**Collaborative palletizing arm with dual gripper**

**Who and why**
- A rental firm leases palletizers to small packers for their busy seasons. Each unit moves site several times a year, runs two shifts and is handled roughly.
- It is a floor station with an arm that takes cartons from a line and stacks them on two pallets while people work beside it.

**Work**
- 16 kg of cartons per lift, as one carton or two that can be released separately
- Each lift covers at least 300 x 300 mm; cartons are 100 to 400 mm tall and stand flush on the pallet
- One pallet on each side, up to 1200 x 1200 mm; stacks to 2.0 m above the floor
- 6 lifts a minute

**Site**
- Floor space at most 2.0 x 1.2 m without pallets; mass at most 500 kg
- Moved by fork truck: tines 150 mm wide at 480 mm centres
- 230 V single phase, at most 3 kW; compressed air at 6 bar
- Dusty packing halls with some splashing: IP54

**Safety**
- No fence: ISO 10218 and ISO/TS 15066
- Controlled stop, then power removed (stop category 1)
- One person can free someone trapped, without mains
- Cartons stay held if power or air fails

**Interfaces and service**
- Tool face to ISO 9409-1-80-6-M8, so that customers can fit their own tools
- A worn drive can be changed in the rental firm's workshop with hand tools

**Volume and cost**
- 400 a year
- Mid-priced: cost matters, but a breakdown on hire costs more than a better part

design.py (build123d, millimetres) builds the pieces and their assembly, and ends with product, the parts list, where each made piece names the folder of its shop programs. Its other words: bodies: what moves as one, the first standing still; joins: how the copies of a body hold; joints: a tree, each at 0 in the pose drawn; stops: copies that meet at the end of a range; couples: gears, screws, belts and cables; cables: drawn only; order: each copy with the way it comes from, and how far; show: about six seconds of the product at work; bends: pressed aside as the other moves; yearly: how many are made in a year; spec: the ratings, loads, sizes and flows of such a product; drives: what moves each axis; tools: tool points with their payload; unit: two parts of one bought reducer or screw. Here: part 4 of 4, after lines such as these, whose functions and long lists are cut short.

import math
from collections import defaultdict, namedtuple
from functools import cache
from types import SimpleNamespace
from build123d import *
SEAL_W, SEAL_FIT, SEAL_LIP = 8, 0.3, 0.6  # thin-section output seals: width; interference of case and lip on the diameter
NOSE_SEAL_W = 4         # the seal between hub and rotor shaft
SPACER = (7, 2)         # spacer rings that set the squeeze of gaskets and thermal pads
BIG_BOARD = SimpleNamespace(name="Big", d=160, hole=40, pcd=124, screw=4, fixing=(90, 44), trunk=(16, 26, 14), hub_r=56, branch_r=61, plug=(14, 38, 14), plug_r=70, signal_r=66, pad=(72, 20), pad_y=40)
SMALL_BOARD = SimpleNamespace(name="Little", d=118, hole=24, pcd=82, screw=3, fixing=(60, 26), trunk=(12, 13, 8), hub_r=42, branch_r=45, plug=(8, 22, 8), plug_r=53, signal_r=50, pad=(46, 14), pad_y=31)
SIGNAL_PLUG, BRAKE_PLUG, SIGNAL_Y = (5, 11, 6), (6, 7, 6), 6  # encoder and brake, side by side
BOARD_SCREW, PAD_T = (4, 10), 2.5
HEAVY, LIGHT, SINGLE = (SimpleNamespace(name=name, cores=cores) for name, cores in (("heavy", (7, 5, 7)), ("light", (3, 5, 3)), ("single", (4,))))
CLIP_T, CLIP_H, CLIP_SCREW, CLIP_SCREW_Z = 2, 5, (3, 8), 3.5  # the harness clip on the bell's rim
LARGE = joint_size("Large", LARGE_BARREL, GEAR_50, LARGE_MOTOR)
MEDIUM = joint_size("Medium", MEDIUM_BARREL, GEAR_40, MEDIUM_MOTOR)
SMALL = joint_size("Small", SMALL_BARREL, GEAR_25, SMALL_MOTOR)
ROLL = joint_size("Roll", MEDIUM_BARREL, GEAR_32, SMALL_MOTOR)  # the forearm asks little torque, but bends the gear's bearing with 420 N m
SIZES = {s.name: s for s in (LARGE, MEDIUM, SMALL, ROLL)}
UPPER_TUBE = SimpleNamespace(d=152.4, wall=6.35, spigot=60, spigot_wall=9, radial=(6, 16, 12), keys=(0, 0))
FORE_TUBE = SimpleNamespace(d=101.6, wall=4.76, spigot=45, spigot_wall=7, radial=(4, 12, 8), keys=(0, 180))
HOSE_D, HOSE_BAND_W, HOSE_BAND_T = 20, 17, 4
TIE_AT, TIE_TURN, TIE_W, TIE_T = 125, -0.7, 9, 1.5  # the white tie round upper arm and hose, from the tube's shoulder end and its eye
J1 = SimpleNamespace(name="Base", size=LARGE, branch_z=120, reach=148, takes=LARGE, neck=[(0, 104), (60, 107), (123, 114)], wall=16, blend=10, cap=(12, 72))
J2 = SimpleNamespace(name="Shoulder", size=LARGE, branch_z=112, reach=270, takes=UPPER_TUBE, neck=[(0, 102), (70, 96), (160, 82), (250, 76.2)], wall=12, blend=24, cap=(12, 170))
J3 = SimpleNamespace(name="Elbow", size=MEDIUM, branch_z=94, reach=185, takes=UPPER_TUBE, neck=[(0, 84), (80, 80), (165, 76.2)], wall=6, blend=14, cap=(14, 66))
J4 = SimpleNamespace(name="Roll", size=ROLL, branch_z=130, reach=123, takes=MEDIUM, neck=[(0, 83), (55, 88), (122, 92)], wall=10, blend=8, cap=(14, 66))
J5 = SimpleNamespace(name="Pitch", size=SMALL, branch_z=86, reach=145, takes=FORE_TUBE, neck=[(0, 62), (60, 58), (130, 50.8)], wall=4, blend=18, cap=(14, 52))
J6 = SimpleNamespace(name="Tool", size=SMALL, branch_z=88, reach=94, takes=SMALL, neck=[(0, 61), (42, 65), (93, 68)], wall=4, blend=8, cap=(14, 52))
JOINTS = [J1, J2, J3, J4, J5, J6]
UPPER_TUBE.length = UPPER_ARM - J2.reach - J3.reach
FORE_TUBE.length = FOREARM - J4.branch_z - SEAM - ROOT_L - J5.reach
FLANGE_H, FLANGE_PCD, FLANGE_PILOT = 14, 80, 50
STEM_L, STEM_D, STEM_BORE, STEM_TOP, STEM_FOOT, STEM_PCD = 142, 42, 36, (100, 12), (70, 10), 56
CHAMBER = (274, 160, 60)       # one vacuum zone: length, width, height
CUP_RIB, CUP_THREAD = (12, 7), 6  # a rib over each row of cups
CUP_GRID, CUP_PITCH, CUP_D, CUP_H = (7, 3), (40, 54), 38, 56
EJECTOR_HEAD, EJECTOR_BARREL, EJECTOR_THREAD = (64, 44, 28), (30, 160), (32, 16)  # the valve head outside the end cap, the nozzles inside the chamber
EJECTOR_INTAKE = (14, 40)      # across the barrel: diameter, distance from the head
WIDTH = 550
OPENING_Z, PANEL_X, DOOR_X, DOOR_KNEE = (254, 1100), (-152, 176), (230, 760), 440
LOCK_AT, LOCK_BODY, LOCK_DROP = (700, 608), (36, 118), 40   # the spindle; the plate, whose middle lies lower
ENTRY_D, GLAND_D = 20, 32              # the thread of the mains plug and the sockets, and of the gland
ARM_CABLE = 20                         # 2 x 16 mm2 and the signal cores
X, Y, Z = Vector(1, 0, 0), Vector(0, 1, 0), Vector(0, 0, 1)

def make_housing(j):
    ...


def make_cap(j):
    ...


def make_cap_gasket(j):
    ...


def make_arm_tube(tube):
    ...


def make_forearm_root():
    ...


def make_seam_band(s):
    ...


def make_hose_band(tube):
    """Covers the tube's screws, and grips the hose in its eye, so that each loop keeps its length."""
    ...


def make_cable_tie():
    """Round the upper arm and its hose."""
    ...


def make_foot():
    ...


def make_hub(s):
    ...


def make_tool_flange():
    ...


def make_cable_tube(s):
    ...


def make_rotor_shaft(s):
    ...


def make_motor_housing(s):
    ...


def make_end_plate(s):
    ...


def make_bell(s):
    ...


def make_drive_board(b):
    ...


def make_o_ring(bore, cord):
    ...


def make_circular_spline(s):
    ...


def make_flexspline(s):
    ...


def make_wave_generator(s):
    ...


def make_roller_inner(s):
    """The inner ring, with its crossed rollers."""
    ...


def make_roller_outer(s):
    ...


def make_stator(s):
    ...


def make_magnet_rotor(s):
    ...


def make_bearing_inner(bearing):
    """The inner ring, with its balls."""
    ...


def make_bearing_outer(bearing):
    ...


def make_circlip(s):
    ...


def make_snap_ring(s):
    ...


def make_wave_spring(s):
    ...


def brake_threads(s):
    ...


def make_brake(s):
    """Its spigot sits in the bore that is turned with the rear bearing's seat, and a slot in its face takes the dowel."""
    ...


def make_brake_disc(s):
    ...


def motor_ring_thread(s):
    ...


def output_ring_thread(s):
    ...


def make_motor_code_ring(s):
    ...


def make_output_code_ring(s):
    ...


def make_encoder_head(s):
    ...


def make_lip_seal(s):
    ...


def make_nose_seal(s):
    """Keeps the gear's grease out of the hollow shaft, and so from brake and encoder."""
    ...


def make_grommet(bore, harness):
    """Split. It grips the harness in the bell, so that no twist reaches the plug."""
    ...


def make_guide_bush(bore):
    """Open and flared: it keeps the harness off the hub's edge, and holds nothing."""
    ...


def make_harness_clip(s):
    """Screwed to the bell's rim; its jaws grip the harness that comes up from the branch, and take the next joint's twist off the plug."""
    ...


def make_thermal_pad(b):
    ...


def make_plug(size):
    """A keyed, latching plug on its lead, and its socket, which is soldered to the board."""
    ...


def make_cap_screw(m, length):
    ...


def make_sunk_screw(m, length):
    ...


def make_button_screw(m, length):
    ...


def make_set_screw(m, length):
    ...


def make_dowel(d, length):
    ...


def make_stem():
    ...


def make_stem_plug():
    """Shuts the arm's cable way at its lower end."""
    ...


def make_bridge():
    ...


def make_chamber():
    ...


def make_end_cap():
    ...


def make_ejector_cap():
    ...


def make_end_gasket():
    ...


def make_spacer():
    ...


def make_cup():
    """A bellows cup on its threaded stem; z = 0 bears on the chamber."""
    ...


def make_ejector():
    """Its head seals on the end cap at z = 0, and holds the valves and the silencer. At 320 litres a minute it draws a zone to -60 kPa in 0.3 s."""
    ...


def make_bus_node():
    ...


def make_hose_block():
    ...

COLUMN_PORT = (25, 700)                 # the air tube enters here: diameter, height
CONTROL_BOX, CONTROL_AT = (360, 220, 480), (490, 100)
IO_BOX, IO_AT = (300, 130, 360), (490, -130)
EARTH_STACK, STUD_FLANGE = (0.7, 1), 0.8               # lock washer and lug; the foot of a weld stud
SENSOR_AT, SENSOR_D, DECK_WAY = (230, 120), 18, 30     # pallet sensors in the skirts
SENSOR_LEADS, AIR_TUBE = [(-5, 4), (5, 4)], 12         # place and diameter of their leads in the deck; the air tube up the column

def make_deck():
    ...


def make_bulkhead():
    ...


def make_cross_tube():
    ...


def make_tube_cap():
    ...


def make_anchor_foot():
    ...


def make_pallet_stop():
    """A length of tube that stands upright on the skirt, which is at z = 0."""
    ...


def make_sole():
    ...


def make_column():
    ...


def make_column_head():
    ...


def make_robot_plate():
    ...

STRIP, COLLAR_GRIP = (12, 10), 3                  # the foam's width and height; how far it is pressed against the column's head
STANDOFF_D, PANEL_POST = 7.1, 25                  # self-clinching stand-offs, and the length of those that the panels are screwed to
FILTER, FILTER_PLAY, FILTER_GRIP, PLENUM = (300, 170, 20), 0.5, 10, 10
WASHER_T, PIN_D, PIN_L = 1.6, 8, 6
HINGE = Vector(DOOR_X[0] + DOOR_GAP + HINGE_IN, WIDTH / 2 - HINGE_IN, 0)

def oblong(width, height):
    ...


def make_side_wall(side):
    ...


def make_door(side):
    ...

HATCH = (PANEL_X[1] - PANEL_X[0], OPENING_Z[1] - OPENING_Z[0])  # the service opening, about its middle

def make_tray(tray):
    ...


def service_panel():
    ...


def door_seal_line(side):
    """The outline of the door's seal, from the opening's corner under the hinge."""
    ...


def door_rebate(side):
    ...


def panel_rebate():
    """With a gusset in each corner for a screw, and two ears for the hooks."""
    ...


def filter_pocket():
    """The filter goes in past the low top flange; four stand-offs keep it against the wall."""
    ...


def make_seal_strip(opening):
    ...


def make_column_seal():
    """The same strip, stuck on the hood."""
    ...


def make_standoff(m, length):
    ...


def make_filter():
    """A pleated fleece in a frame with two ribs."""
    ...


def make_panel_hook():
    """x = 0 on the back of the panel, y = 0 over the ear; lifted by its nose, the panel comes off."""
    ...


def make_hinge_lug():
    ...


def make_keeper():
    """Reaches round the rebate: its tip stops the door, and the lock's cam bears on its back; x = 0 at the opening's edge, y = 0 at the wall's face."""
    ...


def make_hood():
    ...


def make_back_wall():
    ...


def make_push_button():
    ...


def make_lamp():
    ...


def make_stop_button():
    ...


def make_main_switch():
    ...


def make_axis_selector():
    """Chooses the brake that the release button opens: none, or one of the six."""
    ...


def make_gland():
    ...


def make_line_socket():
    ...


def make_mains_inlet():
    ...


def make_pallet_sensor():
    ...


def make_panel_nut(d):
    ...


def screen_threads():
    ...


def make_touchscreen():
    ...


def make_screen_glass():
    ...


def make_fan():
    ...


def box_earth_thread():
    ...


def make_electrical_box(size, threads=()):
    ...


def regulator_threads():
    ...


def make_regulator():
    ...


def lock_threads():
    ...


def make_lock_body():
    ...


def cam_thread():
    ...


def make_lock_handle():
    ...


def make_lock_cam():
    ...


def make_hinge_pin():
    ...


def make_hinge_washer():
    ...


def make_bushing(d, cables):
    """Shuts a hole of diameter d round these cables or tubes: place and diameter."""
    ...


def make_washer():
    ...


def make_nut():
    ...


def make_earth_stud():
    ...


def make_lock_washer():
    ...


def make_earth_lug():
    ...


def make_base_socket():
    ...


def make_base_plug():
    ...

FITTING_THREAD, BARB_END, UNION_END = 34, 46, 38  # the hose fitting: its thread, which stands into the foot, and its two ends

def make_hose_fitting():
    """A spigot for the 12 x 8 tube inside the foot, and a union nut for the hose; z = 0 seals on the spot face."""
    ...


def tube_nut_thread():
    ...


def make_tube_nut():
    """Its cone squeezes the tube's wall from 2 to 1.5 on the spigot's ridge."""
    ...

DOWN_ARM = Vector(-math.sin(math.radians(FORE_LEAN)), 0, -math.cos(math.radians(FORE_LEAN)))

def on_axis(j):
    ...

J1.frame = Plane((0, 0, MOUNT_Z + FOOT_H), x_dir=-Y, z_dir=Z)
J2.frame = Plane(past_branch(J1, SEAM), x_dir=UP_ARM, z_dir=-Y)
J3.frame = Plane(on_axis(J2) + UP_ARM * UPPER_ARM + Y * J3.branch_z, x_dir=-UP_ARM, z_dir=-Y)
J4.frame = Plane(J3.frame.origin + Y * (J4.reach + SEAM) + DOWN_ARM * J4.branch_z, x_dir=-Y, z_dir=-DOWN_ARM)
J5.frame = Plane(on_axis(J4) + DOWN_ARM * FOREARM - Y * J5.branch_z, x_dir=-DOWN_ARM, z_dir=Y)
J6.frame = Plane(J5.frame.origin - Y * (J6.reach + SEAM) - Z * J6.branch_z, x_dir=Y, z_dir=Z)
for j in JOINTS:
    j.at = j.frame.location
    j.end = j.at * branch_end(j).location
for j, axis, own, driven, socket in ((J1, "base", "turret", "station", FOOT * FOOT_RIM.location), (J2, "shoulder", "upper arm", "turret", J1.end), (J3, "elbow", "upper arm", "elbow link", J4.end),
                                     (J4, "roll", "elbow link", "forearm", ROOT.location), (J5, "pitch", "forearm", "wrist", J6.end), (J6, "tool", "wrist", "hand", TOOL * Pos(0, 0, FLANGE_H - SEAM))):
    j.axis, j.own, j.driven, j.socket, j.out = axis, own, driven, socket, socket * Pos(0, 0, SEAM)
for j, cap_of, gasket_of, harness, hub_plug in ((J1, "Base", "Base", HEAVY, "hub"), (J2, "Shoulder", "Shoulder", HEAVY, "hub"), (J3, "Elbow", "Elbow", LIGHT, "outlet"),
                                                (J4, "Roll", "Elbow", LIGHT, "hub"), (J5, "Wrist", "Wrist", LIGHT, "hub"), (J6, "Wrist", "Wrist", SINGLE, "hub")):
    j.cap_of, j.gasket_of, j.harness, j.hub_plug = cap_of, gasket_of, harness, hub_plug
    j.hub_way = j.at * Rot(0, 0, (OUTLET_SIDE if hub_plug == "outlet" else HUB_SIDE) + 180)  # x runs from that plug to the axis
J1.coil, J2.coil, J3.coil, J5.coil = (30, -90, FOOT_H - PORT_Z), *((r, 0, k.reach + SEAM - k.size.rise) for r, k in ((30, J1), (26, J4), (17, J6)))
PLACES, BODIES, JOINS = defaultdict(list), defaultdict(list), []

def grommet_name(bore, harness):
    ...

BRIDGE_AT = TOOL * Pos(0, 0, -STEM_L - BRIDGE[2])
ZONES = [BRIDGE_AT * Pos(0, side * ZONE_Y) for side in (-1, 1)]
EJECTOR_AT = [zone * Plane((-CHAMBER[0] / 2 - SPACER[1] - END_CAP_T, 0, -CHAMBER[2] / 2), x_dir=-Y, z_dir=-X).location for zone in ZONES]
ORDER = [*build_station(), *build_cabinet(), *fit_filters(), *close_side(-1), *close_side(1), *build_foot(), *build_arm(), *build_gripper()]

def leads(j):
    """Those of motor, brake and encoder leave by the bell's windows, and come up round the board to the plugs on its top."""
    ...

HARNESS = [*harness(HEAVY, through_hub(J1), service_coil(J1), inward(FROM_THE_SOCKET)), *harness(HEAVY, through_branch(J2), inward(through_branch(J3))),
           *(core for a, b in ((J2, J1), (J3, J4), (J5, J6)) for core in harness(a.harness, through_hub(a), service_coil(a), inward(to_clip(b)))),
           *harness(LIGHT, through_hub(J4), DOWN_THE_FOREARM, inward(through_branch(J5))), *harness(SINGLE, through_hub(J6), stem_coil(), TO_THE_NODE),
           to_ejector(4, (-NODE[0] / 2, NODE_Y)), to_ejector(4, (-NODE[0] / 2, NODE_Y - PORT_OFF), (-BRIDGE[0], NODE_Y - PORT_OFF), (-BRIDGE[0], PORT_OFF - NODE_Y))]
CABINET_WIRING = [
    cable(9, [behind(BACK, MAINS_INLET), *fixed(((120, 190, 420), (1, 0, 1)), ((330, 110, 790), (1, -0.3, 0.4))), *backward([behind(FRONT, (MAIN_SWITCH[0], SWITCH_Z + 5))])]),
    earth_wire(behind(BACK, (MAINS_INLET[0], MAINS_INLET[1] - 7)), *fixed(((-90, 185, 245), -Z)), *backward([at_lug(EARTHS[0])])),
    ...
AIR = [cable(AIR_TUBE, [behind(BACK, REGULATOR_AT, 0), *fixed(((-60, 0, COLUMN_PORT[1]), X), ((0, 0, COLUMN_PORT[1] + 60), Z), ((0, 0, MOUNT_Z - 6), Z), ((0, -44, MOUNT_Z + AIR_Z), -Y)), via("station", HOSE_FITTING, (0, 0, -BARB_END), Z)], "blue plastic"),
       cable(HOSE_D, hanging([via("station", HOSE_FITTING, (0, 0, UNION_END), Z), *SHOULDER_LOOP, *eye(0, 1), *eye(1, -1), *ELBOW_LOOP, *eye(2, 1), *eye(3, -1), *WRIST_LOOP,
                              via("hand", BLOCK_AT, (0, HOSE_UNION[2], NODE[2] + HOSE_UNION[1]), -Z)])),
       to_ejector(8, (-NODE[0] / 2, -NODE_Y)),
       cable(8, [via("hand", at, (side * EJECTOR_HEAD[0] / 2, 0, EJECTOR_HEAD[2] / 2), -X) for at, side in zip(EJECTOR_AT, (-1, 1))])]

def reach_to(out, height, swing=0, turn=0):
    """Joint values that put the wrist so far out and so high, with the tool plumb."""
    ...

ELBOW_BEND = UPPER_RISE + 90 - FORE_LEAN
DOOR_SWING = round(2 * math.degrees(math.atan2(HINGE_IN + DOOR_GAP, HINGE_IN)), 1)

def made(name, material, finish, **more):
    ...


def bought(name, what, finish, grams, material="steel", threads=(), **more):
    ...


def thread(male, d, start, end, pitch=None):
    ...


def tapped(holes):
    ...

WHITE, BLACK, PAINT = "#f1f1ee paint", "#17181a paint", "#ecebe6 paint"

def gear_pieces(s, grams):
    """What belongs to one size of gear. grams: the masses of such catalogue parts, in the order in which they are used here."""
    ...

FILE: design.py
def motor_pieces(s, motor, brake, bearing, tail_bearing, grams):
    """What belongs to one size of motor, and the seal and band of its barrel. grams: as for the gears."""
    g, n = iter(grams), s.name
    motor, brake = f"frameless servo motor {motor}, with thermistor", f"spring-applied brake 48 V {brake}, with centring spigot, encoder seats and a disc that floats on its splined hub"
    bearing, tail_bearing = ("sealed ball bearing %s-2RS %dx%dx%d" % (number, *size) for number, size in ((bearing, s.bearing), (tail_bearing, s.tail_bearing)))
    return {**made(f"{n} end plate", "aluminium 6061-T6", "aluminium"), **made(f"{n} bell", "aluminium 6061-T6", "aluminium"), **made(f"{n} seam band", "rubber EPDM", "#e9e9e6 rubber"),
            **bought(f"{n} stator", motor, "copper", next(g)), **bought(f"{n} magnet rotor", motor, "dark grey paint", next(g)),
            **bought(f"{n} brake", brake, "blackened steel", next(g), threads=tapped(brake_threads(s))), **bought(f"{n} brake disc", brake, "steel", next(g)),
            **bought(f"{n} bearing inner", bearing, "steel", next(g)), **bought(f"{n} bearing outer", bearing, "steel", next(g)),
            **bought(f"{n} wave spring", f"wave spring for a {s.bearing[1]} bore, free height 3.5", "steel", next(g), "spring steel"),
            **bought(f"{n} circlip", f"circlip with inward lugs, type AV {s.bearing[0]}, for a groove to DIN 471", "blackened steel", round(s.bearing[0] ** 2 / 230), "spring steel", flexible=True),
            **bought(f"{n} snap ring", f"snap ring (circlip without lugs), type SB {s.bearing[1]}", "blackened steel", round(s.bearing[1] / 13), "spring steel", flexible=True),
            **bought(f"{n} harness clip", f"stand-off cable clip for M{CLIP_SCREW[0]}, for cables of {', '.join(map(str, s.trunk.cores))}", "black plastic", 2, "PA6"),
            **bought(f"{n} motor code ring", f"magnetic encoder ring 17 bit on a hub, bore {s.bearing[0] - 4}", "dark grey paint", next(g), threads=tapped([motor_ring_thread(s)])),
            **bought(f"{n} output code ring", f"magnetic encoder ring 20 bit on a hub, bore {s.tube_seat}", "dark grey paint", next(g), threads=tapped([output_ring_thread(s)])),
            **bought(f"{n} encoder head", f"absolute multiturn encoder read head for two rings, 5 V, size {s.bearing[0]}", "green plastic", next(g), "FR4"),
            **bought(f"{n} lip seal", f"rotary shaft seal {s.hub_d}x{s.hub_d + 2 * s.seal_h:g}x{SEAL_W}", "black rubber", next(g), "rubber NBR"),
            **bought(f"{n} shaft seal", "thin-section rotary shaft seal %dx%dx%d" % (*s.nose, NOSE_SEAL_W), "black rubber", next(g), "rubber NBR"),
            **bought(f"{n} tube bearing inner", tail_bearing, "steel", next(g)), **bought(f"{n} tube bearing outer", tail_bearing, "steel", next(g))}


def fastener(name):
    kind, _, size = name.rpartition(" ")
    standard = {"Screw": "ISO4762", "Sunk screw": "ISO10642", "Button screw": "ISO7380", "Set screw": "ISO4026", "Dowel": "ISO2338", "Standoff": "STANDOFF"}.get(kind)
    return {name: {"bought": f"{standard} {size}"}} if standard else {}


PANEL_PITCH = {22: 1, ENTRY_D: 1.5, GLAND_D: 1.5, SENSOR_D: 1}


def device(name, what, finish, grams, d=22):
    return bought(name, what, finish, grams, "plastic", [thread(True, d, Z * 0, Z * -16, PANEL_PITCH[d])])


def pieces():
    steel, sheet, cast = "mild steel S235", "steel DC01", "aluminium A356"
    groups = [*(made(n, steel, BLACK) for n in ("Deck", "Bulkhead", "Cross tube", "Tube cap", "Anchor foot", "Pallet stop", "Column sole", "Column", "Column head", "Robot plate")),
              *(made(n, sheet, PAINT) for n in ("Hood", "Back wall", "Near wall", "Far wall", "Near door", "Far door", "Service panel", "Near door rebate", "Far door rebate", "Panel rebate", "Filter pocket")),
              *(made(n, steel, PAINT) for n in ("Panel hook", "Hinge lug", "Door keeper")),
              *(made(f"{j.name} housing", cast, WHITE) for j in JOINTS), *(made(n, "aluminium 6061-T6", WHITE) for n in ("Foot", "Upper arm tube", "Forearm tube", "Forearm root")),
              *(made(f"{j.cap_of} cap", "PC-ABS", "#1c1d21 plastic") | made(f"{j.gasket_of} gasket", "foam", "black rubber") for j in JOINTS),
              *(made(n, "rubber EPDM", "#3a3b40 rubber") for n in ("Upper hose band", "Fore hose band")), bought("Cable tie", f"cable tie {TIE_W} x 610", "white plastic", 8, "PA6"),
              made("Tool flange", "aluminium 7075-T6", "aluminium"), *(made(f"{b.name} drive board", "FR4", "green plastic") for b in (BIG_BOARD, SMALL_BOARD)),
              gear_pieces(LARGE, (2350, 800, 1350, 2400, 2700)), gear_pieces(MEDIUM, (1150, 420, 650, 1200, 1400)), gear_pieces(ROLL, (640, 230, 350, 670, 780)), gear_pieces(SMALL, (290, 110, 160, 340, 400)),
              motor_pieces(LARGE, "48 V 3.1 kW, 9 N m, 13 N m peak at 110 A, to 3300 rpm", "14 N m, 20 W", 6910, 6707, (3910, 1200, 1170, 150, 60, 70, 8, 60, 40, 20, 90, 4, 7, 8)),
              motor_pieces(MEDIUM, "48 V 1.25 kW, 4.8 N m, 9 N m peak at 57 A, to 2500 rpm", "8 N m, 16 W", 6909, 6706, (1900, 630, 700, 100, 58, 66, 7, 55, 38, 18, 58, 4, 3, 4)),
              motor_pieces(SMALL, "48 V 400 W, 1.3 N m, 3.2 N m peak at 26 A, to 3200 rpm", "1.6 N m, 8 W", 6806, 6704, (500, 170, 200, 30, 11, 13, 3, 35, 24, 10, 38, 2, 3, 3)),
              bought("Big harness plug", "hybrid connector 80 A with six signal pins, keyed", "yellow plastic", 14, "plastic"), bought("Little harness plug", "hybrid connector 30 A with six signal pins, keyed", "yellow plastic", 4, "plastic"),
              bought("Big motor plug", "three-pole connector 120 A with two signal pins, keyed", "orange plastic", 18, "plastic"), bought("Little motor plug", "three-pole connector 30 A with two signal pins, keyed", "orange plastic", 4, "plastic"),
              *(bought(grommet_name(j.size.grommet, j.harness), f"split cable grommet for a {j.size.grommet} bore, with holes of {', '.join(map(str, j.harness.cores))}", "black rubber", round(j.size.grommet ** 2 / 150), "rubber EPDM") for j in JOINTS),
              *(bought(f"Guide bush {s.grommet}", f"open cable bush for a {s.grommet} bore", "black rubber", round(s.grommet / 20), "rubber NBR") for s in SIZES.values()),
              *(bought(f"{b.name} thermal pad", "insulating thermal gap pad 6 W/m K, self-adhesive, %dx%dx%g" % (*b.pad, PAD_T), "#b98fa5 rubber", round(b.pad[0] * b.pad[1] * PAD_T * 0.003), "silicone") for b in (BIG_BOARD, SMALL_BOARD)),
              *(bought(f"Bushing {d}", f"membrane grommet for a {d} hole", "black rubber", round(d / 8), "rubber EPDM") for d in (DECK_WAY, COLUMN_PORT[0])),
              bought("Earth lug", "crimp ring terminal M6 for the earth wire, 2.5 mm2", "tin", 2, "copper"), bought("Lock washer", "serrated lock washer DIN 6798 M6", "steel", 0.4, "spring steel"),
              bought("Signal plug", "latching wire-to-board connector, four poles at 2 mm pitch", "white plastic", 0.5, "plastic"), bought("Brake plug", "latching wire-to-board connector, two poles at 3 mm pitch", "black plastic", 0.7, "plastic"),
              made("Gripper stem", "aluminium 6061-T6", BLACK), made("Gripper bridge", "aluminium 6061-T6", "aluminium"), made("Vacuum chamber", "aluminium 6063-T6", "aluminium"),
              *(made(n, "acetal (POM)", "#3d8fb0 plastic") for n in ("Chamber end cap", "Ejector cap")), made("Chamber gasket", "foam", "black rubber"), bought("Spacer", "spacer ring 4.3x%gx%g" % SPACER, "steel", 0.4),
              bought("Suction cup", f"bellows suction cup {CUP_D} mm with M{CUP_THREAD} stem, sealing ring and check valve", "#1c3a8e rubber", 12, "silicone", [thread(True, CUP_THREAD, Z * 0, Z * CUP_RIB[1])]),
              bought("Ejector", "three-stage plug-in vacuum ejector 24 V 2 W, 320 L/min of suction from 105 L/min of air, with face seal, normally open suction valve, blow-off valve, non-return valve, vacuum switch and silencer",
                     "grey plastic", 210, "plastic", [thread(True, EJECTOR_THREAD[0], Z * 0, Z * -EJECTOR_THREAD[1], PANEL_PITCH[EJECTOR_THREAD[0]])]),
              bought("Stem plug", f"push-in plug for a {STEM_BORE} bore", "black rubber", 5, "rubber EPDM"),
              bought("Bus node", "CAN input and output node 48 V 1 W, with four 24 V outputs, two inputs and terminating resistor", "black plastic", 60, "plastic"),
              bought("Hose block", f"air manifold with a union for {HOSE_D} mm hose and a push-in outlet for 8 mm tube", "black paint", 130, "aluminium"),
              bought("Control box", "robot controller 230 V 3 kW, with 48 V supply, 50 A electronic breaker, fuses, brake chopper, safety relay, two-channel contactors, and a brake release unit on its stand-by battery",
                     "#9a9da1 paint", 24000, threads=tapped(box_earth_thread())),
              bought("Signal box", "input and output box 24 V, 32 inputs and 32 outputs", "#9a9da1 paint", 7000),
              bought("Touchscreen", "15 inch panel touchscreen 24 V 25 W", "black paint", 3600, "aluminium", tapped(screen_threads())), bought("Screen glass", "15 inch panel touchscreen 24 V 25 W", "#7d7278 plastic", 400, "glass"),
              bought("Fan", "fan 120x38 24 V 5 W", "black plastic", 250, "plastic"), bought("Air filter", "pleated panel air filter G4, %dx%dx%d" % FILTER, "white plastic", 110, "felt"),
              *(bought(name, "self-adhesive closed-cell EPDM foam strip %dx%d, %g m" % (*STRIP, metres), "black rubber", round(18 * metres), "foam")
                for name, metres in (("Near door seal", 2.6), ("Far door seal", 2.6), ("Panel seal", 2.3), ("Column seal", 0.9))),
              bought("Air regulator", "air filter regulator G3/8 with gauge, 10 bar", "dark grey plastic", 450, "plastic", tapped(regulator_threads())),
              device("Lamp", "22 mm indicator lamp 24 V 0.5 W", "#4fe06a plastic", 25), device("Push button", "22 mm push button 24 V", "steel", 25),
              device("Main switch", "lockable main switch, two poles, 230 V 25 A", "red plastic", 110), device("Stop button", "emergency stop button, two channels", "red plastic", 60),
              device("Axis selector", "22 mm rotary selector switch 24 V, one pole, seven detented positions", "black plastic", 70),
              device("Mains inlet", "round panel plug M20, 230 V 16 A, with earth", "black plastic", 40, ENTRY_D), device("Cable gland", f"cable gland M{GLAND_D} for cable to {ARM_CABLE} mm", "black plastic", 22, GLAND_D),
              *(device(f"{n} socket", f"M12 panel socket in an M{ENTRY_D} housing, {poles}", "steel", 25, ENTRY_D) for n, poles in (("Conveyor", "8 poles"), ("Guard", "12 poles"), ("Network", "X-coded"))),
              device("Pallet sensor", "photoelectric sensor M18 24 V", "black plastic", 30, SENSOR_D),
              *(bought(f"Panel nut M{d}", f"panel nut M{d}x{pitch}", "steel", 5, threads=[thread(False, d, Z * 0, Z * 5, pitch)]) for d, pitch in PANEL_PITCH.items()),
              bought("Lock body", "quarter-turn lever-handle cabinet lock with detent", "black plastic", 120, "zinc", tapped(lock_threads())), bought("Lock handle", "quarter-turn lever-handle cabinet lock with detent", "black plastic", 110, "zinc", tapped(cam_thread())),
              bought("Lock cam", "lock cam 60 mm with lead-in ramps", "zinc steel", 33), bought("Hinge pin", f"shoulder screw {PIN_D}x{PIN_L} M6", "steel", 9, threads=[thread(True, 6, Z * 0, Z * -9)]), {"Hinge washer": {"bought": "NYLON M8"}},
              {"Washer": {"bought": "ISO7089 M6"}, "Nut": {"bought": "ISO4032 M6"}}, bought("Earth stud", "weld stud ISO 13918 PT M6x10, copper-plated", "copper", 2, threads=[thread(True, 6, Z * STUD_FLANGE, Z * 10)]),
              bought("Base socket", "M40 hybrid flange socket 75 A, keyed", "black plastic", 160, "zinc", [thread(True, 40, Z * 30, Z * 14, 1.5)]),
              bought("Base plug", "M40 hybrid plug 75 A with hood, keyed", "black plastic", 520, "zinc", [thread(False, 40, Z * 14, Z * 30, 1.5)]),
              bought("Hose fitting", "bulkhead hose fitting M16x1.5, 16 bar, with seal to ISO 9974, union for 20 mm hose and spigot for 12 x 8 tube", "black plastic", 125, "brass", [thread(True, 16, Z * 0, Z * -FITTING_THREAD)]),
              bought("Tube nut", "clamping nut M16x1.5 for 12 x 8 tube", "brass", 22, "brass", tapped([tube_nut_thread()])),
              *map(fastener, PLACES)]
    return {name: piece for some in groups for name, piece in some.items()}


def hinge(name, on, moves, at, axis, **more):
    return {"name": name, "type": "hinge", "on": on, "moves": moves, "at": list(at), "axis": list(axis), **more}


# Each axis: the link before and after it, its direction, its range, and its drive's rated and peak torque and speed
# The harness twists over 720 at base and shoulder, 560 at the elbow, 990 at roll, 420 at pitch and 630 at the tool
# The ranges are the bare arm's; on the station the controller keeps it off the cabinet, and each axis within half a turn for hose and harness
# The torques are the motor's times the ratio at 75 to 78% efficiency, or the gear's limits for mean and repeated peak torque where these are lower:
# 1096 and 1534 N m for size 50 at 160:1, 586 and 802 for size 40, 281 and 433 for size 32, 113 and 178 for size 25
AXES = [(J1, "station", "turret", Z, (-360, 360), (1085, 1534, 120)), (J2, "turret", "upper arm", Y, (-360, 360), (1085, 1534, 120)),
        (J3, "upper arm", "elbow link", Y, (ELBOW_BEND - 160, ELBOW_BEND + 160), (435, 802, 120)), (J4, "elbow link", "forearm", DOWN_ARM, (-360, 360), (98, 242, 180)),
        (J5, "forearm", "wrist", Y, (-360, 360), (82, 178, 234)), (J6, "wrist", "hand", Z, (-360, 360), (82, 178, 234))]
PICK = reach_to(-on_axis(J5).X, on_axis(J5).Z)


def copies(piece, shape):
    return [at * shape for at in PLACES[piece]]


if __name__ == "__main__":
    assembly = Compound(children=[
        *copies("Deck", make_deck()),  # Deck
        *copies("Bulkhead", make_bulkhead()),  # Bulkhead
        *copies("Cross tube", make_cross_tube()),  # Cross tube
        *copies("Tube cap", make_tube_cap()),  # Tube cap
        *copies("Anchor foot", make_anchor_foot()),  # Anchor foot
        *copies("Pallet stop", make_pallet_stop()),  # Pallet stop
        *copies("Column sole", make_sole()),  # Column sole
        *copies("Column", make_column()),  # Column
        *copies("Column head", make_column_head()),  # Column head
        *copies("Bushing 30", make_bushing(DECK_WAY, SENSOR_LEADS)),  # Bushing 30
        *copies("Bushing 25", make_bushing(COLUMN_PORT[0], [(0, AIR_TUBE)])),  # Bushing 25
        *copies("Pallet sensor", make_pallet_sensor()),  # Pallet sensor
        *copies("Panel nut M18", make_panel_nut(SENSOR_D)),  # Panel nut M18
        *copies("Control box", make_electrical_box(CONTROL_BOX, box_earth_thread())),  # Control box
        *copies("Signal box", make_electrical_box(IO_BOX)),  # Signal box
        *copies("Lock washer", make_lock_washer()),  # Lock washer
        *copies("Earth lug", make_earth_lug()),  # Earth lug
        *copies("Hood", make_hood()),  # Hood
        *copies("Back wall", make_back_wall()),  # Back wall
        *copies("Earth stud", make_earth_stud()),  # Earth stud
        *copies("Nut", make_nut()),  # Nut
        *copies("Near wall", make_side_wall(-1)),  # Near wall
        *copies("Near door rebate", make_tray(door_rebate(-1))),  # Near door rebate
        *copies("Far door rebate", make_tray(door_rebate(1))),  # Far door rebate
        *copies("Panel rebate", make_tray(panel_rebate())),  # Panel rebate
        *copies("Filter pocket", make_tray(filter_pocket())),  # Filter pocket
        *copies("Standoff M4x10", make_standoff(4, PLENUM)),  # Standoff M4x10
        *copies("Standoff M5x25", make_standoff(5, PANEL_POST)),  # Standoff M5x25
        *copies("Air filter", make_filter()),  # Air filter
        *copies("Column seal", make_column_seal()),  # Column seal
        *copies("Near door seal", make_seal_strip(door_seal_line(-1))),  # Near door seal
        *copies("Far door seal", make_seal_strip(door_seal_line(1))),  # Far door seal
        *copies("Panel seal", make_seal_strip(oblong(*HATCH))),  # Panel seal
        *copies("Hinge lug", make_hinge_lug()),  # Hinge lug
        *copies("Door keeper", make_keeper()),  # Door keeper
        *copies("Far wall", make_side_wall(1)),  # Far wall
        *copies("Touchscreen", make_touchscreen()),  # Touchscreen
        *copies("Screen glass", make_screen_glass()),  # Screen glass
        *copies("Fan", make_fan()),  # Fan
        *copies("Air regulator", make_regulator()),  # Air regulator
        *copies("Lamp", make_lamp()),  # Lamp
        *copies("Panel nut M22", make_panel_nut(22)),  # Panel nut M22
        *copies("Push button", make_push_button()),  # Push button
        *copies("Main switch", make_main_switch()),  # Main switch
        *copies("Stop button", make_stop_button()),  # Stop button
        *copies("Axis selector", make_axis_selector()),  # Axis selector
        *copies("Mains inlet", make_mains_inlet()),  # Mains inlet
        *copies("Panel nut M20", make_panel_nut(ENTRY_D)),  # Panel nut M20
        *copies("Conveyor socket", make_line_socket()),  # Conveyor socket
        *copies("Guard socket", make_line_socket()),  # Guard socket
        *copies("Network socket", make_line_socket()),  # Network socket
        *copies("Cable gland", make_gland()),  # Cable gland
        *copies("Panel nut M32", make_panel_nut(GLAND_D)),  # Panel nut M32
        *copies("Washer", make_washer()),  # Washer
        *copies("Near door", make_door(-1)),  # Near door
        *copies("Lock body", make_lock_body()),  # Lock body
        *copies("Lock handle", make_lock_handle()),  # Lock handle
        *copies("Lock cam", make_lock_cam()),  # Lock cam
        *copies("Service panel", make_tray(service_panel())),  # Service panel
        *copies("Panel hook", make_panel_hook()),  # Panel hook
        *copies("Hinge washer", make_hinge_washer()),  # Hinge washer
        *copies("Hinge pin", make_hinge_pin()),  # Hinge pin
        *copies("Far door", make_door(1)),  # Far door
        *copies("Robot plate", make_robot_plate()),  # Robot plate
        *copies("Foot", make_foot()),  # Foot
        *copies("Base socket", make_base_socket()),  # Base socket
        *copies("Base plug", make_base_plug()),  # Base plug
        *copies("Hose fitting", make_hose_fitting()),  # Hose fitting
        *copies("Tube nut", make_tube_nut()),  # Tube nut
        *copies("Base housing", make_housing(J1)),  # Base housing
        *copies("Large lip seal", make_lip_seal(LARGE)),  # Large lip seal
        *copies("Large rotor shaft", make_rotor_shaft(LARGE)),  # Large rotor shaft
        *copies("Large magnet rotor", make_magnet_rotor(LARGE)),  # Large magnet rotor
        *copies("Large bearing inner", make_bearing_inner(LARGE.bearing)),  # Large bearing inner
        *copies("Large bearing outer", make_bearing_outer(LARGE.bearing)),  # Large bearing outer
        *copies("Large motor housing", make_motor_housing(LARGE)),  # Large motor housing
        *copies("Large stator", make_stator(LARGE)),  # Large stator
        *copies("Large end plate", make_end_plate(LARGE)),  # Large end plate
        *copies("Large brake", make_brake(LARGE)),  # Large brake
        *copies("Large brake disc", make_brake_disc(LARGE)),  # Large brake disc
        *copies("Large wave generator", make_wave_generator(LARGE)),  # Large wave generator
        *copies("Large flexspline", make_flexspline(LARGE)),  # Large flexspline
        *copies("Large circular spline", make_circular_spline(LARGE)),  # Large circular spline
        *copies("Large roller outer ring", make_roller_outer(LARGE)),  # Large roller outer ring

        *copies("Large roller inner ring", make_roller_inner(LARGE)),  # Large roller inner ring
        *copies("Large spline O-ring", make_o_ring(*LARGE.spline_ring)),  # Large spline O-ring
        *copies("Large brim O-ring", make_o_ring(*LARGE.brim_ring)),  # Large brim O-ring
        *copies("Large wave spring", make_wave_spring(LARGE)),  # Large wave spring
        *copies("Large circlip", make_circlip(LARGE)),  # Large circlip
        *copies("Large snap ring", make_snap_ring(LARGE)),  # Large snap ring
        *copies("Large motor code ring", make_motor_code_ring(LARGE)),  # Large motor code ring
        *copies("Large hub", make_hub(LARGE)),  # Large hub
        *copies("Large cable tube", make_cable_tube(LARGE)),  # Large cable tube
        *copies("Large shaft seal", make_nose_seal(LARGE)),  # Large shaft seal
        *copies("Guide bush 32", make_guide_bush(LARGE.grommet)),  # Guide bush 32
        *copies("Grommet 32 heavy", make_grommet(LARGE.grommet, HEAVY)),  # Grommet 32 heavy
        *copies("Large output code ring", make_output_code_ring(LARGE)),  # Large output code ring
        *copies("Large encoder head", make_encoder_head(LARGE)),  # Large encoder head
        *copies("Large bell", make_bell(LARGE)),  # Large bell
        *copies("Large harness clip", make_harness_clip(LARGE)),  # Large harness clip
        *copies("Large tube bearing inner", make_bearing_inner(LARGE.tail_bearing)),  # Large tube bearing inner
        *copies("Large tube bearing outer", make_bearing_outer(LARGE.tail_bearing)),  # Large tube bearing outer
        *copies("Big thermal pad", make_thermal_pad(BIG_BOARD)),  # Big thermal pad
        *copies("Big drive board", make_drive_board(BIG_BOARD)),  # Big drive board
        *copies("Big harness plug", make_plug(BIG_BOARD.trunk)),  # Big harness plug
        *copies("Big motor plug", make_plug(BIG_BOARD.plug)),  # Big motor plug
        *copies("Brake plug", make_plug(BRAKE_PLUG)),  # Brake plug
        *copies("Signal plug", make_plug(SIGNAL_PLUG)),  # Signal plug
        *copies("Spacer", make_spacer()),  # Spacer
        *copies("Shoulder housing", make_housing(J2)),  # Shoulder housing
        *copies("Upper arm tube", make_arm_tube(UPPER_TUBE)),  # Upper arm tube
        *copies("Elbow housing", make_housing(J3)),  # Elbow housing
        *copies("Medium lip seal", make_lip_seal(MEDIUM)),  # Medium lip seal
        *copies("Medium rotor shaft", make_rotor_shaft(MEDIUM)),  # Medium rotor shaft
        *copies("Medium magnet rotor", make_magnet_rotor(MEDIUM)),  # Medium magnet rotor
        *copies("Medium bearing inner", make_bearing_inner(MEDIUM.bearing)),  # Medium bearing inner
        *copies("Medium bearing outer", make_bearing_outer(MEDIUM.bearing)),  # Medium bearing outer
        *copies("Medium motor housing", make_motor_housing(MEDIUM)),  # Medium motor housing
        *copies("Medium stator", make_stator(MEDIUM)),  # Medium stator
        *copies("Medium end plate", make_end_plate(MEDIUM)),  # Medium end plate
        *copies("Medium brake", make_brake(MEDIUM)),  # Medium brake
        *copies("Medium brake disc", make_brake_disc(MEDIUM)),  # Medium brake disc
        *copies("Medium wave generator", make_wave_generator(MEDIUM)),  # Medium wave generator
        *copies("Medium flexspline", make_flexspline(MEDIUM)),  # Medium flexspline
        *copies("Medium circular spline", make_circular_spline(MEDIUM)),  # Medium circular spline
        *copies("Medium roller outer ring", make_roller_outer(MEDIUM)),  # Medium roller outer ring
        *copies("Medium roller inner ring", make_roller_inner(MEDIUM)),  # Medium roller inner ring
        *copies("Medium spline O-ring", make_o_ring(*MEDIUM.spline_ring)),  # Medium spline O-ring
        *copies("Medium brim O-ring", make_o_ring(*MEDIUM.brim_ring)),  # Medium brim O-ring
        *copies("Medium wave spring", make_wave_spring(MEDIUM)),  # Medium wave spring
        *copies("Medium circlip", make_circlip(MEDIUM)),  # Medium circlip
        *copies("Medium snap ring", make_snap_ring(MEDIUM)),  # Medium snap ring
        *copies("Medium motor code ring", make_motor_code_ring(MEDIUM)),  # Medium motor code ring
        *copies("Medium hub", make_hub(MEDIUM)),  # Medium hub
        *copies("Medium cable tube", make_cable_tube(MEDIUM)),  # Medium cable tube
        *copies("Medium shaft seal", make_nose_seal(MEDIUM)),  # Medium shaft seal
        *copies("Guide bush 26", make_guide_bush(MEDIUM.grommet)),  # Guide bush 26
        *copies("Grommet 26 light", make_grommet(MEDIUM.grommet, LIGHT)),  # Grommet 26 light
        *copies("Medium output code ring", make_output_code_ring(MEDIUM)),  # Medium output code ring
        *copies("Medium encoder head", make_encoder_head(MEDIUM)),  # Medium encoder head
        *copies("Medium bell", make_bell(MEDIUM)),  # Medium bell
        *copies("Medium harness clip", make_harness_clip(MEDIUM)),  # Medium harness clip
        *copies("Medium tube bearing inner", make_bearing_inner(MEDIUM.tail_bearing)),  # Medium tube bearing inner
        *copies("Medium tube bearing outer", make_bearing_outer(MEDIUM.tail_bearing)),  # Medium tube bearing outer
        *copies("Little harness plug", make_plug(SMALL_BOARD.trunk)),  # Little harness plug
        *copies("Roll housing", make_housing(J4)),  # Roll housing
        *copies("Roll rotor shaft", make_rotor_shaft(ROLL)),  # Roll rotor shaft
        *copies("Small magnet rotor", make_magnet_rotor(SMALL)),  # Small magnet rotor
        *copies("Small bearing inner", make_bearing_inner(SMALL.bearing)),  # Small bearing inner
        *copies("Small bearing outer", make_bearing_outer(SMALL.bearing)),  # Small bearing outer
        *copies("Roll motor housing", make_motor_housing(ROLL)),  # Roll motor housing
        *copies("Small stator", make_stator(SMALL)),  # Small stator
        *copies("Small end plate", make_end_plate(SMALL)),  # Small end plate
        *copies("Small brake", make_brake(SMALL)),  # Small brake
        *copies("Small brake disc", make_brake_disc(SMALL)),  # Small brake disc
        *copies("Roll wave generator", make_wave_generator(ROLL)),  # Roll wave generator
        *copies("Roll flexspline", make_flexspline(ROLL)),  # Roll flexspline
        *copies("Roll circular spline", make_circular_spline(ROLL)),  # Roll circular spline
        *copies("Roll roller outer ring", make_roller_outer(ROLL)),  # Roll roller outer ring
        *copies("Roll roller inner ring", make_roller_inner(ROLL)),  # Roll roller inner ring
        *copies("Roll spline O-ring", make_o_ring(*ROLL.spline_ring)),  # Roll spline O-ring
        *copies("Roll brim O-ring", make_o_ring(*ROLL.brim_ring)),  # Roll brim O-ring
        *copies("Small wave spring", make_wave_spring(SMALL)),  # Small wave spring
        *copies("Small circlip", make_circlip(SMALL)),  # Small circlip
        *copies("Small snap ring", make_snap_ring(SMALL)),  # Small snap ring
        *copies("Small motor code ring", make_motor_code_ring(SMALL)),  # Small motor code ring
        *copies("Roll hub", make_hub(ROLL)),  # Roll hub
        *copies("Roll cable tube", make_cable_tube(ROLL)),  # Roll cable tube
        *copies("Small shaft seal", make_nose_seal(SMALL)),  # Small shaft seal
        *copies("Guide bush 18", make_guide_bush(SMALL.grommet)),  # Guide bush 18
        *copies("Grommet 18 light", make_grommet(SMALL.grommet, LIGHT)),  # Grommet 18 light
        *copies("Small output code ring", make_output_code_ring(SMALL)),  # Small output code ring
        *copies("Small encoder head", make_encoder_head(SMALL)),  # Small encoder head
        *copies("Small bell", make_bell(SMALL)),  # Small bell
        *copies("Small harness clip", make_harness_clip(SMALL)),  # Small harness clip
        *copies("Small tube bearing inner", make_bearing_inner(SMALL.tail_bearing)),  # Small tube bearing inner
        *copies("Small tube bearing outer", make_bearing_outer(SMALL.tail_bearing)),  # Small tube bearing outer
        *copies("Little thermal pad", make_thermal_pad(SMALL_BOARD)),  # Little thermal pad
        *copies("Little drive board", make_drive_board(SMALL_BOARD)),  # Little drive board
        *copies("Little motor plug", make_plug(SMALL_BOARD.plug)),  # Little motor plug
        *copies("Forearm root", make_forearm_root()),  # Forearm root
        *copies("Forearm tube", make_arm_tube(FORE_TUBE)),  # Forearm tube
        *copies("Pitch housing", make_housing(J5)),  # Pitch housing
        *copies("Small lip seal", make_lip_seal(SMALL)),  # Small lip seal
        *copies("Small rotor shaft", make_rotor_shaft(SMALL)),  # Small rotor shaft
        *copies("Small motor housing", make_motor_housing(SMALL)),  # Small motor housing
        *copies("Small wave generator", make_wave_generator(SMALL)),  # Small wave generator
        *copies("Small flexspline", make_flexspline(SMALL)),  # Small flexspline
        *copies("Small circular spline", make_circular_spline(SMALL)),  # Small circular spline
        *copies("Small roller outer ring", make_roller_outer(SMALL)),  # Small roller outer ring
        *copies("Small roller inner ring", make_roller_inner(SMALL)),  # Small roller inner ring
        *copies("Small spline O-ring", make_o_ring(*SMALL.spline_ring)),  # Small spline O-ring
        *copies("Small brim O-ring", make_o_ring(*SMALL.brim_ring)),  # Small brim O-ring
        *copies("Small hub", make_hub(SMALL)),  # Small hub
        *copies("Small cable tube", make_cable_tube(SMALL)),  # Small cable tube
        *copies("Tool housing", make_housing(J6)),  # Tool housing
        *copies("Tool flange", make_tool_flange()),  # Tool flange
        *copies("Grommet 18 single", make_grommet(SMALL.grommet, SINGLE)),  # Grommet 18 single
        *copies("Base gasket", make_cap_gasket(J1)),  # Base gasket
        *copies("Base cap", make_cap(J1)),  # Base cap
        *copies("Shoulder gasket", make_cap_gasket(J2)),  # Shoulder gasket
        *copies("Shoulder cap", make_cap(J2)),  # Shoulder cap
        *copies("Elbow gasket", make_cap_gasket(J3)),  # Elbow gasket
        *copies("Elbow cap", make_cap(J3)),  # Elbow cap
        *copies("Roll cap", make_cap(J4)),  # Roll cap
        *copies("Wrist gasket", make_cap_gasket(J5)),  # Wrist gasket
        *copies("Wrist cap", make_cap(J5)),  # Wrist cap
        *copies("Large seam band", make_seam_band(LARGE)),  # Large seam band
        *copies("Medium seam band", make_seam_band(MEDIUM)),  # Medium seam band
        *copies("Small seam band", make_seam_band(SMALL)),  # Small seam band
        *copies("Upper hose band", make_hose_band(UPPER_TUBE)),  # Upper hose band
        *copies("Fore hose band", make_hose_band(FORE_TUBE)),  # Fore hose band
        *copies("Cable tie", make_cable_tie()),  # Cable tie
        *copies("Gripper stem", make_stem()),  # Gripper stem
        *copies("Stem plug", make_stem_plug()),  # Stem plug
        *copies("Gripper bridge", make_bridge()),  # Gripper bridge
        *copies("Bus node", make_bus_node()),  # Bus node
        *copies("Hose block", make_hose_block()),  # Hose block
        *copies("Vacuum chamber", make_chamber()),  # Vacuum chamber
        *copies("Chamber gasket", make_end_gasket()),  # Chamber gasket
        *copies("Chamber end cap", make_end_cap()),  # Chamber end cap
        *copies("Ejector cap", make_ejector_cap()),  # Ejector cap
        *copies("Suction cup", make_cup()),  # Suction cup
        *copies("Ejector", make_ejector()),  # Ejector
        *copies("Button screw M4x16", make_button_screw(4, 16)),  # Button screw M4x16
        *copies("Button screw M5x10", make_button_screw(5, 10)),  # Button screw M5x10
        *copies("Dowel 3x8", make_dowel(3, 8)),  # Dowel 3x8
        *copies("Dowel 6x12", make_dowel(6, 12)),  # Dowel 6x12
        *copies("Dowel 6x20", make_dowel(6, 20)),  # Dowel 6x20
        *copies("Dowel 6x24", make_dowel(6, 24)),  # Dowel 6x24
        *copies("Dowel 8x20", make_dowel(8, 20)),  # Dowel 8x20
        *copies("Screw M10x35", make_cap_screw(10, 35)),  # Screw M10x35
        *copies("Screw M12x35", make_cap_screw(12, 35)),  # Screw M12x35
        *copies("Screw M3x16", make_cap_screw(3, 16)),  # Screw M3x16
        *copies("Screw M3x20", make_cap_screw(3, 20)),  # Screw M3x20
        *copies("Screw M3x8", make_cap_screw(3, 8)),  # Screw M3x8
        *copies("Screw M4x10", make_cap_screw(4, 10)),  # Screw M4x10
        *copies("Screw M4x12", make_cap_screw(4, 12)),  # Screw M4x12
        *copies("Screw M4x20", make_cap_screw(4, 20)),  # Screw M4x20
        *copies("Screw M4x25", make_cap_screw(4, 25)),  # Screw M4x25
        *copies("Screw M4x30", make_cap_screw(4, 30)),  # Screw M4x30
        *copies("Screw M4x35", make_cap_screw(4, 35)),  # Screw M4x35
        *copies("Screw M4x45", make_cap_screw(4, 45)),  # Screw M4x45
        *copies("Screw M4x8", make_cap_screw(4, 8)),  # Screw M4x8
        *copies("Screw M5x12", make_cap_screw(5, 12)),  # Screw M5x12
        *copies("Screw M5x14", make_cap_screw(5, 14)),  # Screw M5x14
        *copies("Screw M5x25", make_cap_screw(5, 25)),  # Screw M5x25
        *copies("Screw M5x50", make_cap_screw(5, 50)),  # Screw M5x50
        *copies("Screw M6x10", make_cap_screw(6, 10)),  # Screw M6x10
        *copies("Screw M6x25", make_cap_screw(6, 25)),  # Screw M6x25
        *copies("Screw M6x55", make_cap_screw(6, 55)),  # Screw M6x55
        *copies("Screw M8x25", make_cap_screw(8, 25)),  # Screw M8x25
        *copies("Screw M8x65", make_cap_screw(8, 65)),  # Screw M8x65
        *copies("Set screw M3x4", make_set_screw(3, 4)),  # Set screw M3x4
        *copies("Sunk screw M4x12", make_sunk_screw(4, 12)),  # Sunk screw M4x12
        *copies("Sunk screw M5x16", make_sunk_screw(5, 16)),  # Sunk screw M5x16
        *copies("Sunk screw M5x20", make_sunk_screw(5, 20)),  # Sunk screw M5x20
        *copies("Sunk screw M6x16", make_sunk_screw(6, 16)),  # Sunk screw M6x16
        *copies("Sunk screw M6x20", make_sunk_screw(6, 20)),  # Sunk screw M6x20
        *copies("Sunk screw M8x25", make_sunk_screw(8, 25)),  # Sunk screw M8x25
    ])

product = {
    "name": "Collaborative palletizer with a two-zone vacuum gripper",
    "yearly": 400,
    "pieces": pieces(),
    "bodies": dict(BODIES),
    # Screws in the arm, the gripper and the hinges go in with threadlocker, and bonded seats with retaining compound; only the seats are listed
    "joins": JOINS,
    "joints": [*(hinge(j.axis, on, moves, j.frame.origin, axis, range=list(span)) for j, on, moves, axis, span, _ in AXES),
               *(hinge(f"{j.axis} rotor", j.own, f"{j.axis} rotor", j.frame.from_local_coords((0, 0, j.size.z_front)), axis) for j, _, _, axis, _, _ in AXES),
               *(joint for k, (side, name) in enumerate(((-1, "near"), (1, "far")), 1) for joint in (
                   hinge(f"{name} door", "station", f"{name} door", (HINGE.X, side * HINGE.Y, OPENING_Z[0]), Z * side, range=[0, DOOR_SWING], after={f"{name} lock": 90}, holds_by=[f"Lock cam-{k}", f"Door keeper-{k}"]),
                   hinge(f"{name} lock", f"{name} door", f"{name} lock", (LOCK_AT[0], side * WIDTH / 2, LOCK_AT[1]), Y, range=[0, 90], holds_by=[f"Lock handle-{k}", f"Lock body-{k}"])))],
    "stops": [{"joint": f"{name.lower()} door", "at": at, "between": [f"{name} door-1", other]} for k, name in enumerate(("Near", "Far"), 1) for at, other in ((0, f"Door keeper-{k}"), (DOOR_SWING, f"{name} wall-1"))],
    "bends": [[f"{name} door seal-1", f"{name} door-1"] for name in ("Near", "Far")],
    # With the flexspline fixed and the circular spline as output, the rotor turns ratio + 1 times
    "couples": [{"follows": f"{j.axis} rotor", "drive": j.axis, "ratio": (j.size.ratio + 1) * (1 if moves == j.driven else -1), "between": [j.wave, j.spline if moves == j.driven else j.flex], "unit": True}
                for j, _, moves, _, _, _ in AXES],
    "drives": [{"joint": j.axis, "by": [j.stator, j.magnets], "rated": rated, "peak": peak, "speed": speed, "brake": True} for j, _, _, _, _, (rated, peak, speed) in AXES],
    "tools": [{"on": "Gripper bridge-1", "at": list(BRIDGE_AT.position - Z * (CHAMBER[2] + CUP_H)), "payload_kg": 16}],  # the cartons; the gripper is drawn, and comes on top
    # Rails: 230 V 16 A from the inlet through the main switch to the control box, with its earth on a screw of its own in the deck;
    # control box, cabinet and doors each have an earth wire from there.
    # The box gives 24 V 8 A for screen, signal box, fan, lamps, buttons, pallet sensors and the conveyors' sockets, and four 48 V lines to the arm:
    # - motor power, through two contactors and a 50 A electronic breaker, which opens after 10 s at the supply's 63 A and after 3 s at its limit of 75 A; the cycle takes about 36 A rms.
    #   It runs in 16 mm2 (54 A or more) and plugs for 75 and 80 A to the elbow's board, and from the 20 A fuse there in 2.5 mm2 to roll, pitch and tool;
    # - AUX, fused 3 A and backed by the battery, for the boards' 5 and 3.3 V, the encoder heads and the bus node;
    # - SAFE A, fused 3 A, the only source of the gate drivers' 12 V;
    # - SAFE B, fused 3 A, the only source of the brake coils; without it the 12 V is off too.
    # The stop button and the guard socket (outside stop, scanner) work the safety relay: the drives brake the arm, and 0.5 s later the relay opens SAFE A, SAFE B
    # and the contactors, whatever the processors do (stop category 1).
    # The axis selector and the release button are wired to the brake release unit, which has a CAN port of its own and runs on the battery, as AUX does. While the button is held
    # it feeds SAFE B alone and has the chosen joint open its brake in pulses, without mains, main switch, computer or screen.
    # This doesn't yet free someone trapped: the arm only sinks, and the battery drive that must move shoulder and elbow up or down is still missing.
    # The signal cable carries AUX, SAFE A, SAFE B, their RETURN, CAN H and CAN L, each on a pin of its own, through each drive board to the next. On each board 1 ohm and a 0.5 A
    # resettable fuse tie RETURN to the motor return, which is never switched, so that motor current stays out of the thin core. Its last length, without SAFE A and B, ends at the bus node on the gripper,
    # which takes its 0 V from RETURN, ends the bus, makes the 24 V for the ejectors' valves and reads their vacuum switches.
    # Without power the ejectors go on sucking; without air their non-return valves shut, and the vacuum switches have the arm set its load down.
    # Each board has leads to the motor (120 A peak on the big board, 28 A on the little one) with its thermistor, to the brake (0.5 A) and to the encoder head (5 V).
    # Air at 6 bar runs from the regulator up the column, out of the foot, through the black hose to the hose block, and on to the two ejectors.
    "cables": [*HARNESS, *(lead for j in JOINTS for lead in leads(j)), *CABINET_WIRING, *AIR],
    "order": ORDER,
    "show": [{"move": reach_to(1250, 1650), "seconds": 0.9}, {"move": reach_to(1100, 1500, 95, -5), "seconds": 1.3}, {"move": reach_to(1100, 760, 95, -5), "seconds": 1.4},
             {"move": reach_to(1100, 1500, 95, -5), "seconds": 1.1}, {"move": {**reach_to(1400, 1750, 20, 90), "roll": 40}, "seconds": 1.1}, {"move": PICK, "seconds": 1.1}],
    "spec": {"grams": 430000, "volts": 230, "watts": 3000,
             "mates": [["Tool flange-1", f"PCD {FLANGE_PCD}"]],
             "flows": [{"of": "air", "in": list((zone * Pos(0, CUP_PITCH[1], -CHAMBER[2] - 8)).position), "out": list((ejector * Pos(0, 0, -EJECTOR_INTAKE[1])).position), "bore": 3} for zone, ejector in zip(ZONES, EJECTOR_AT)]},
}
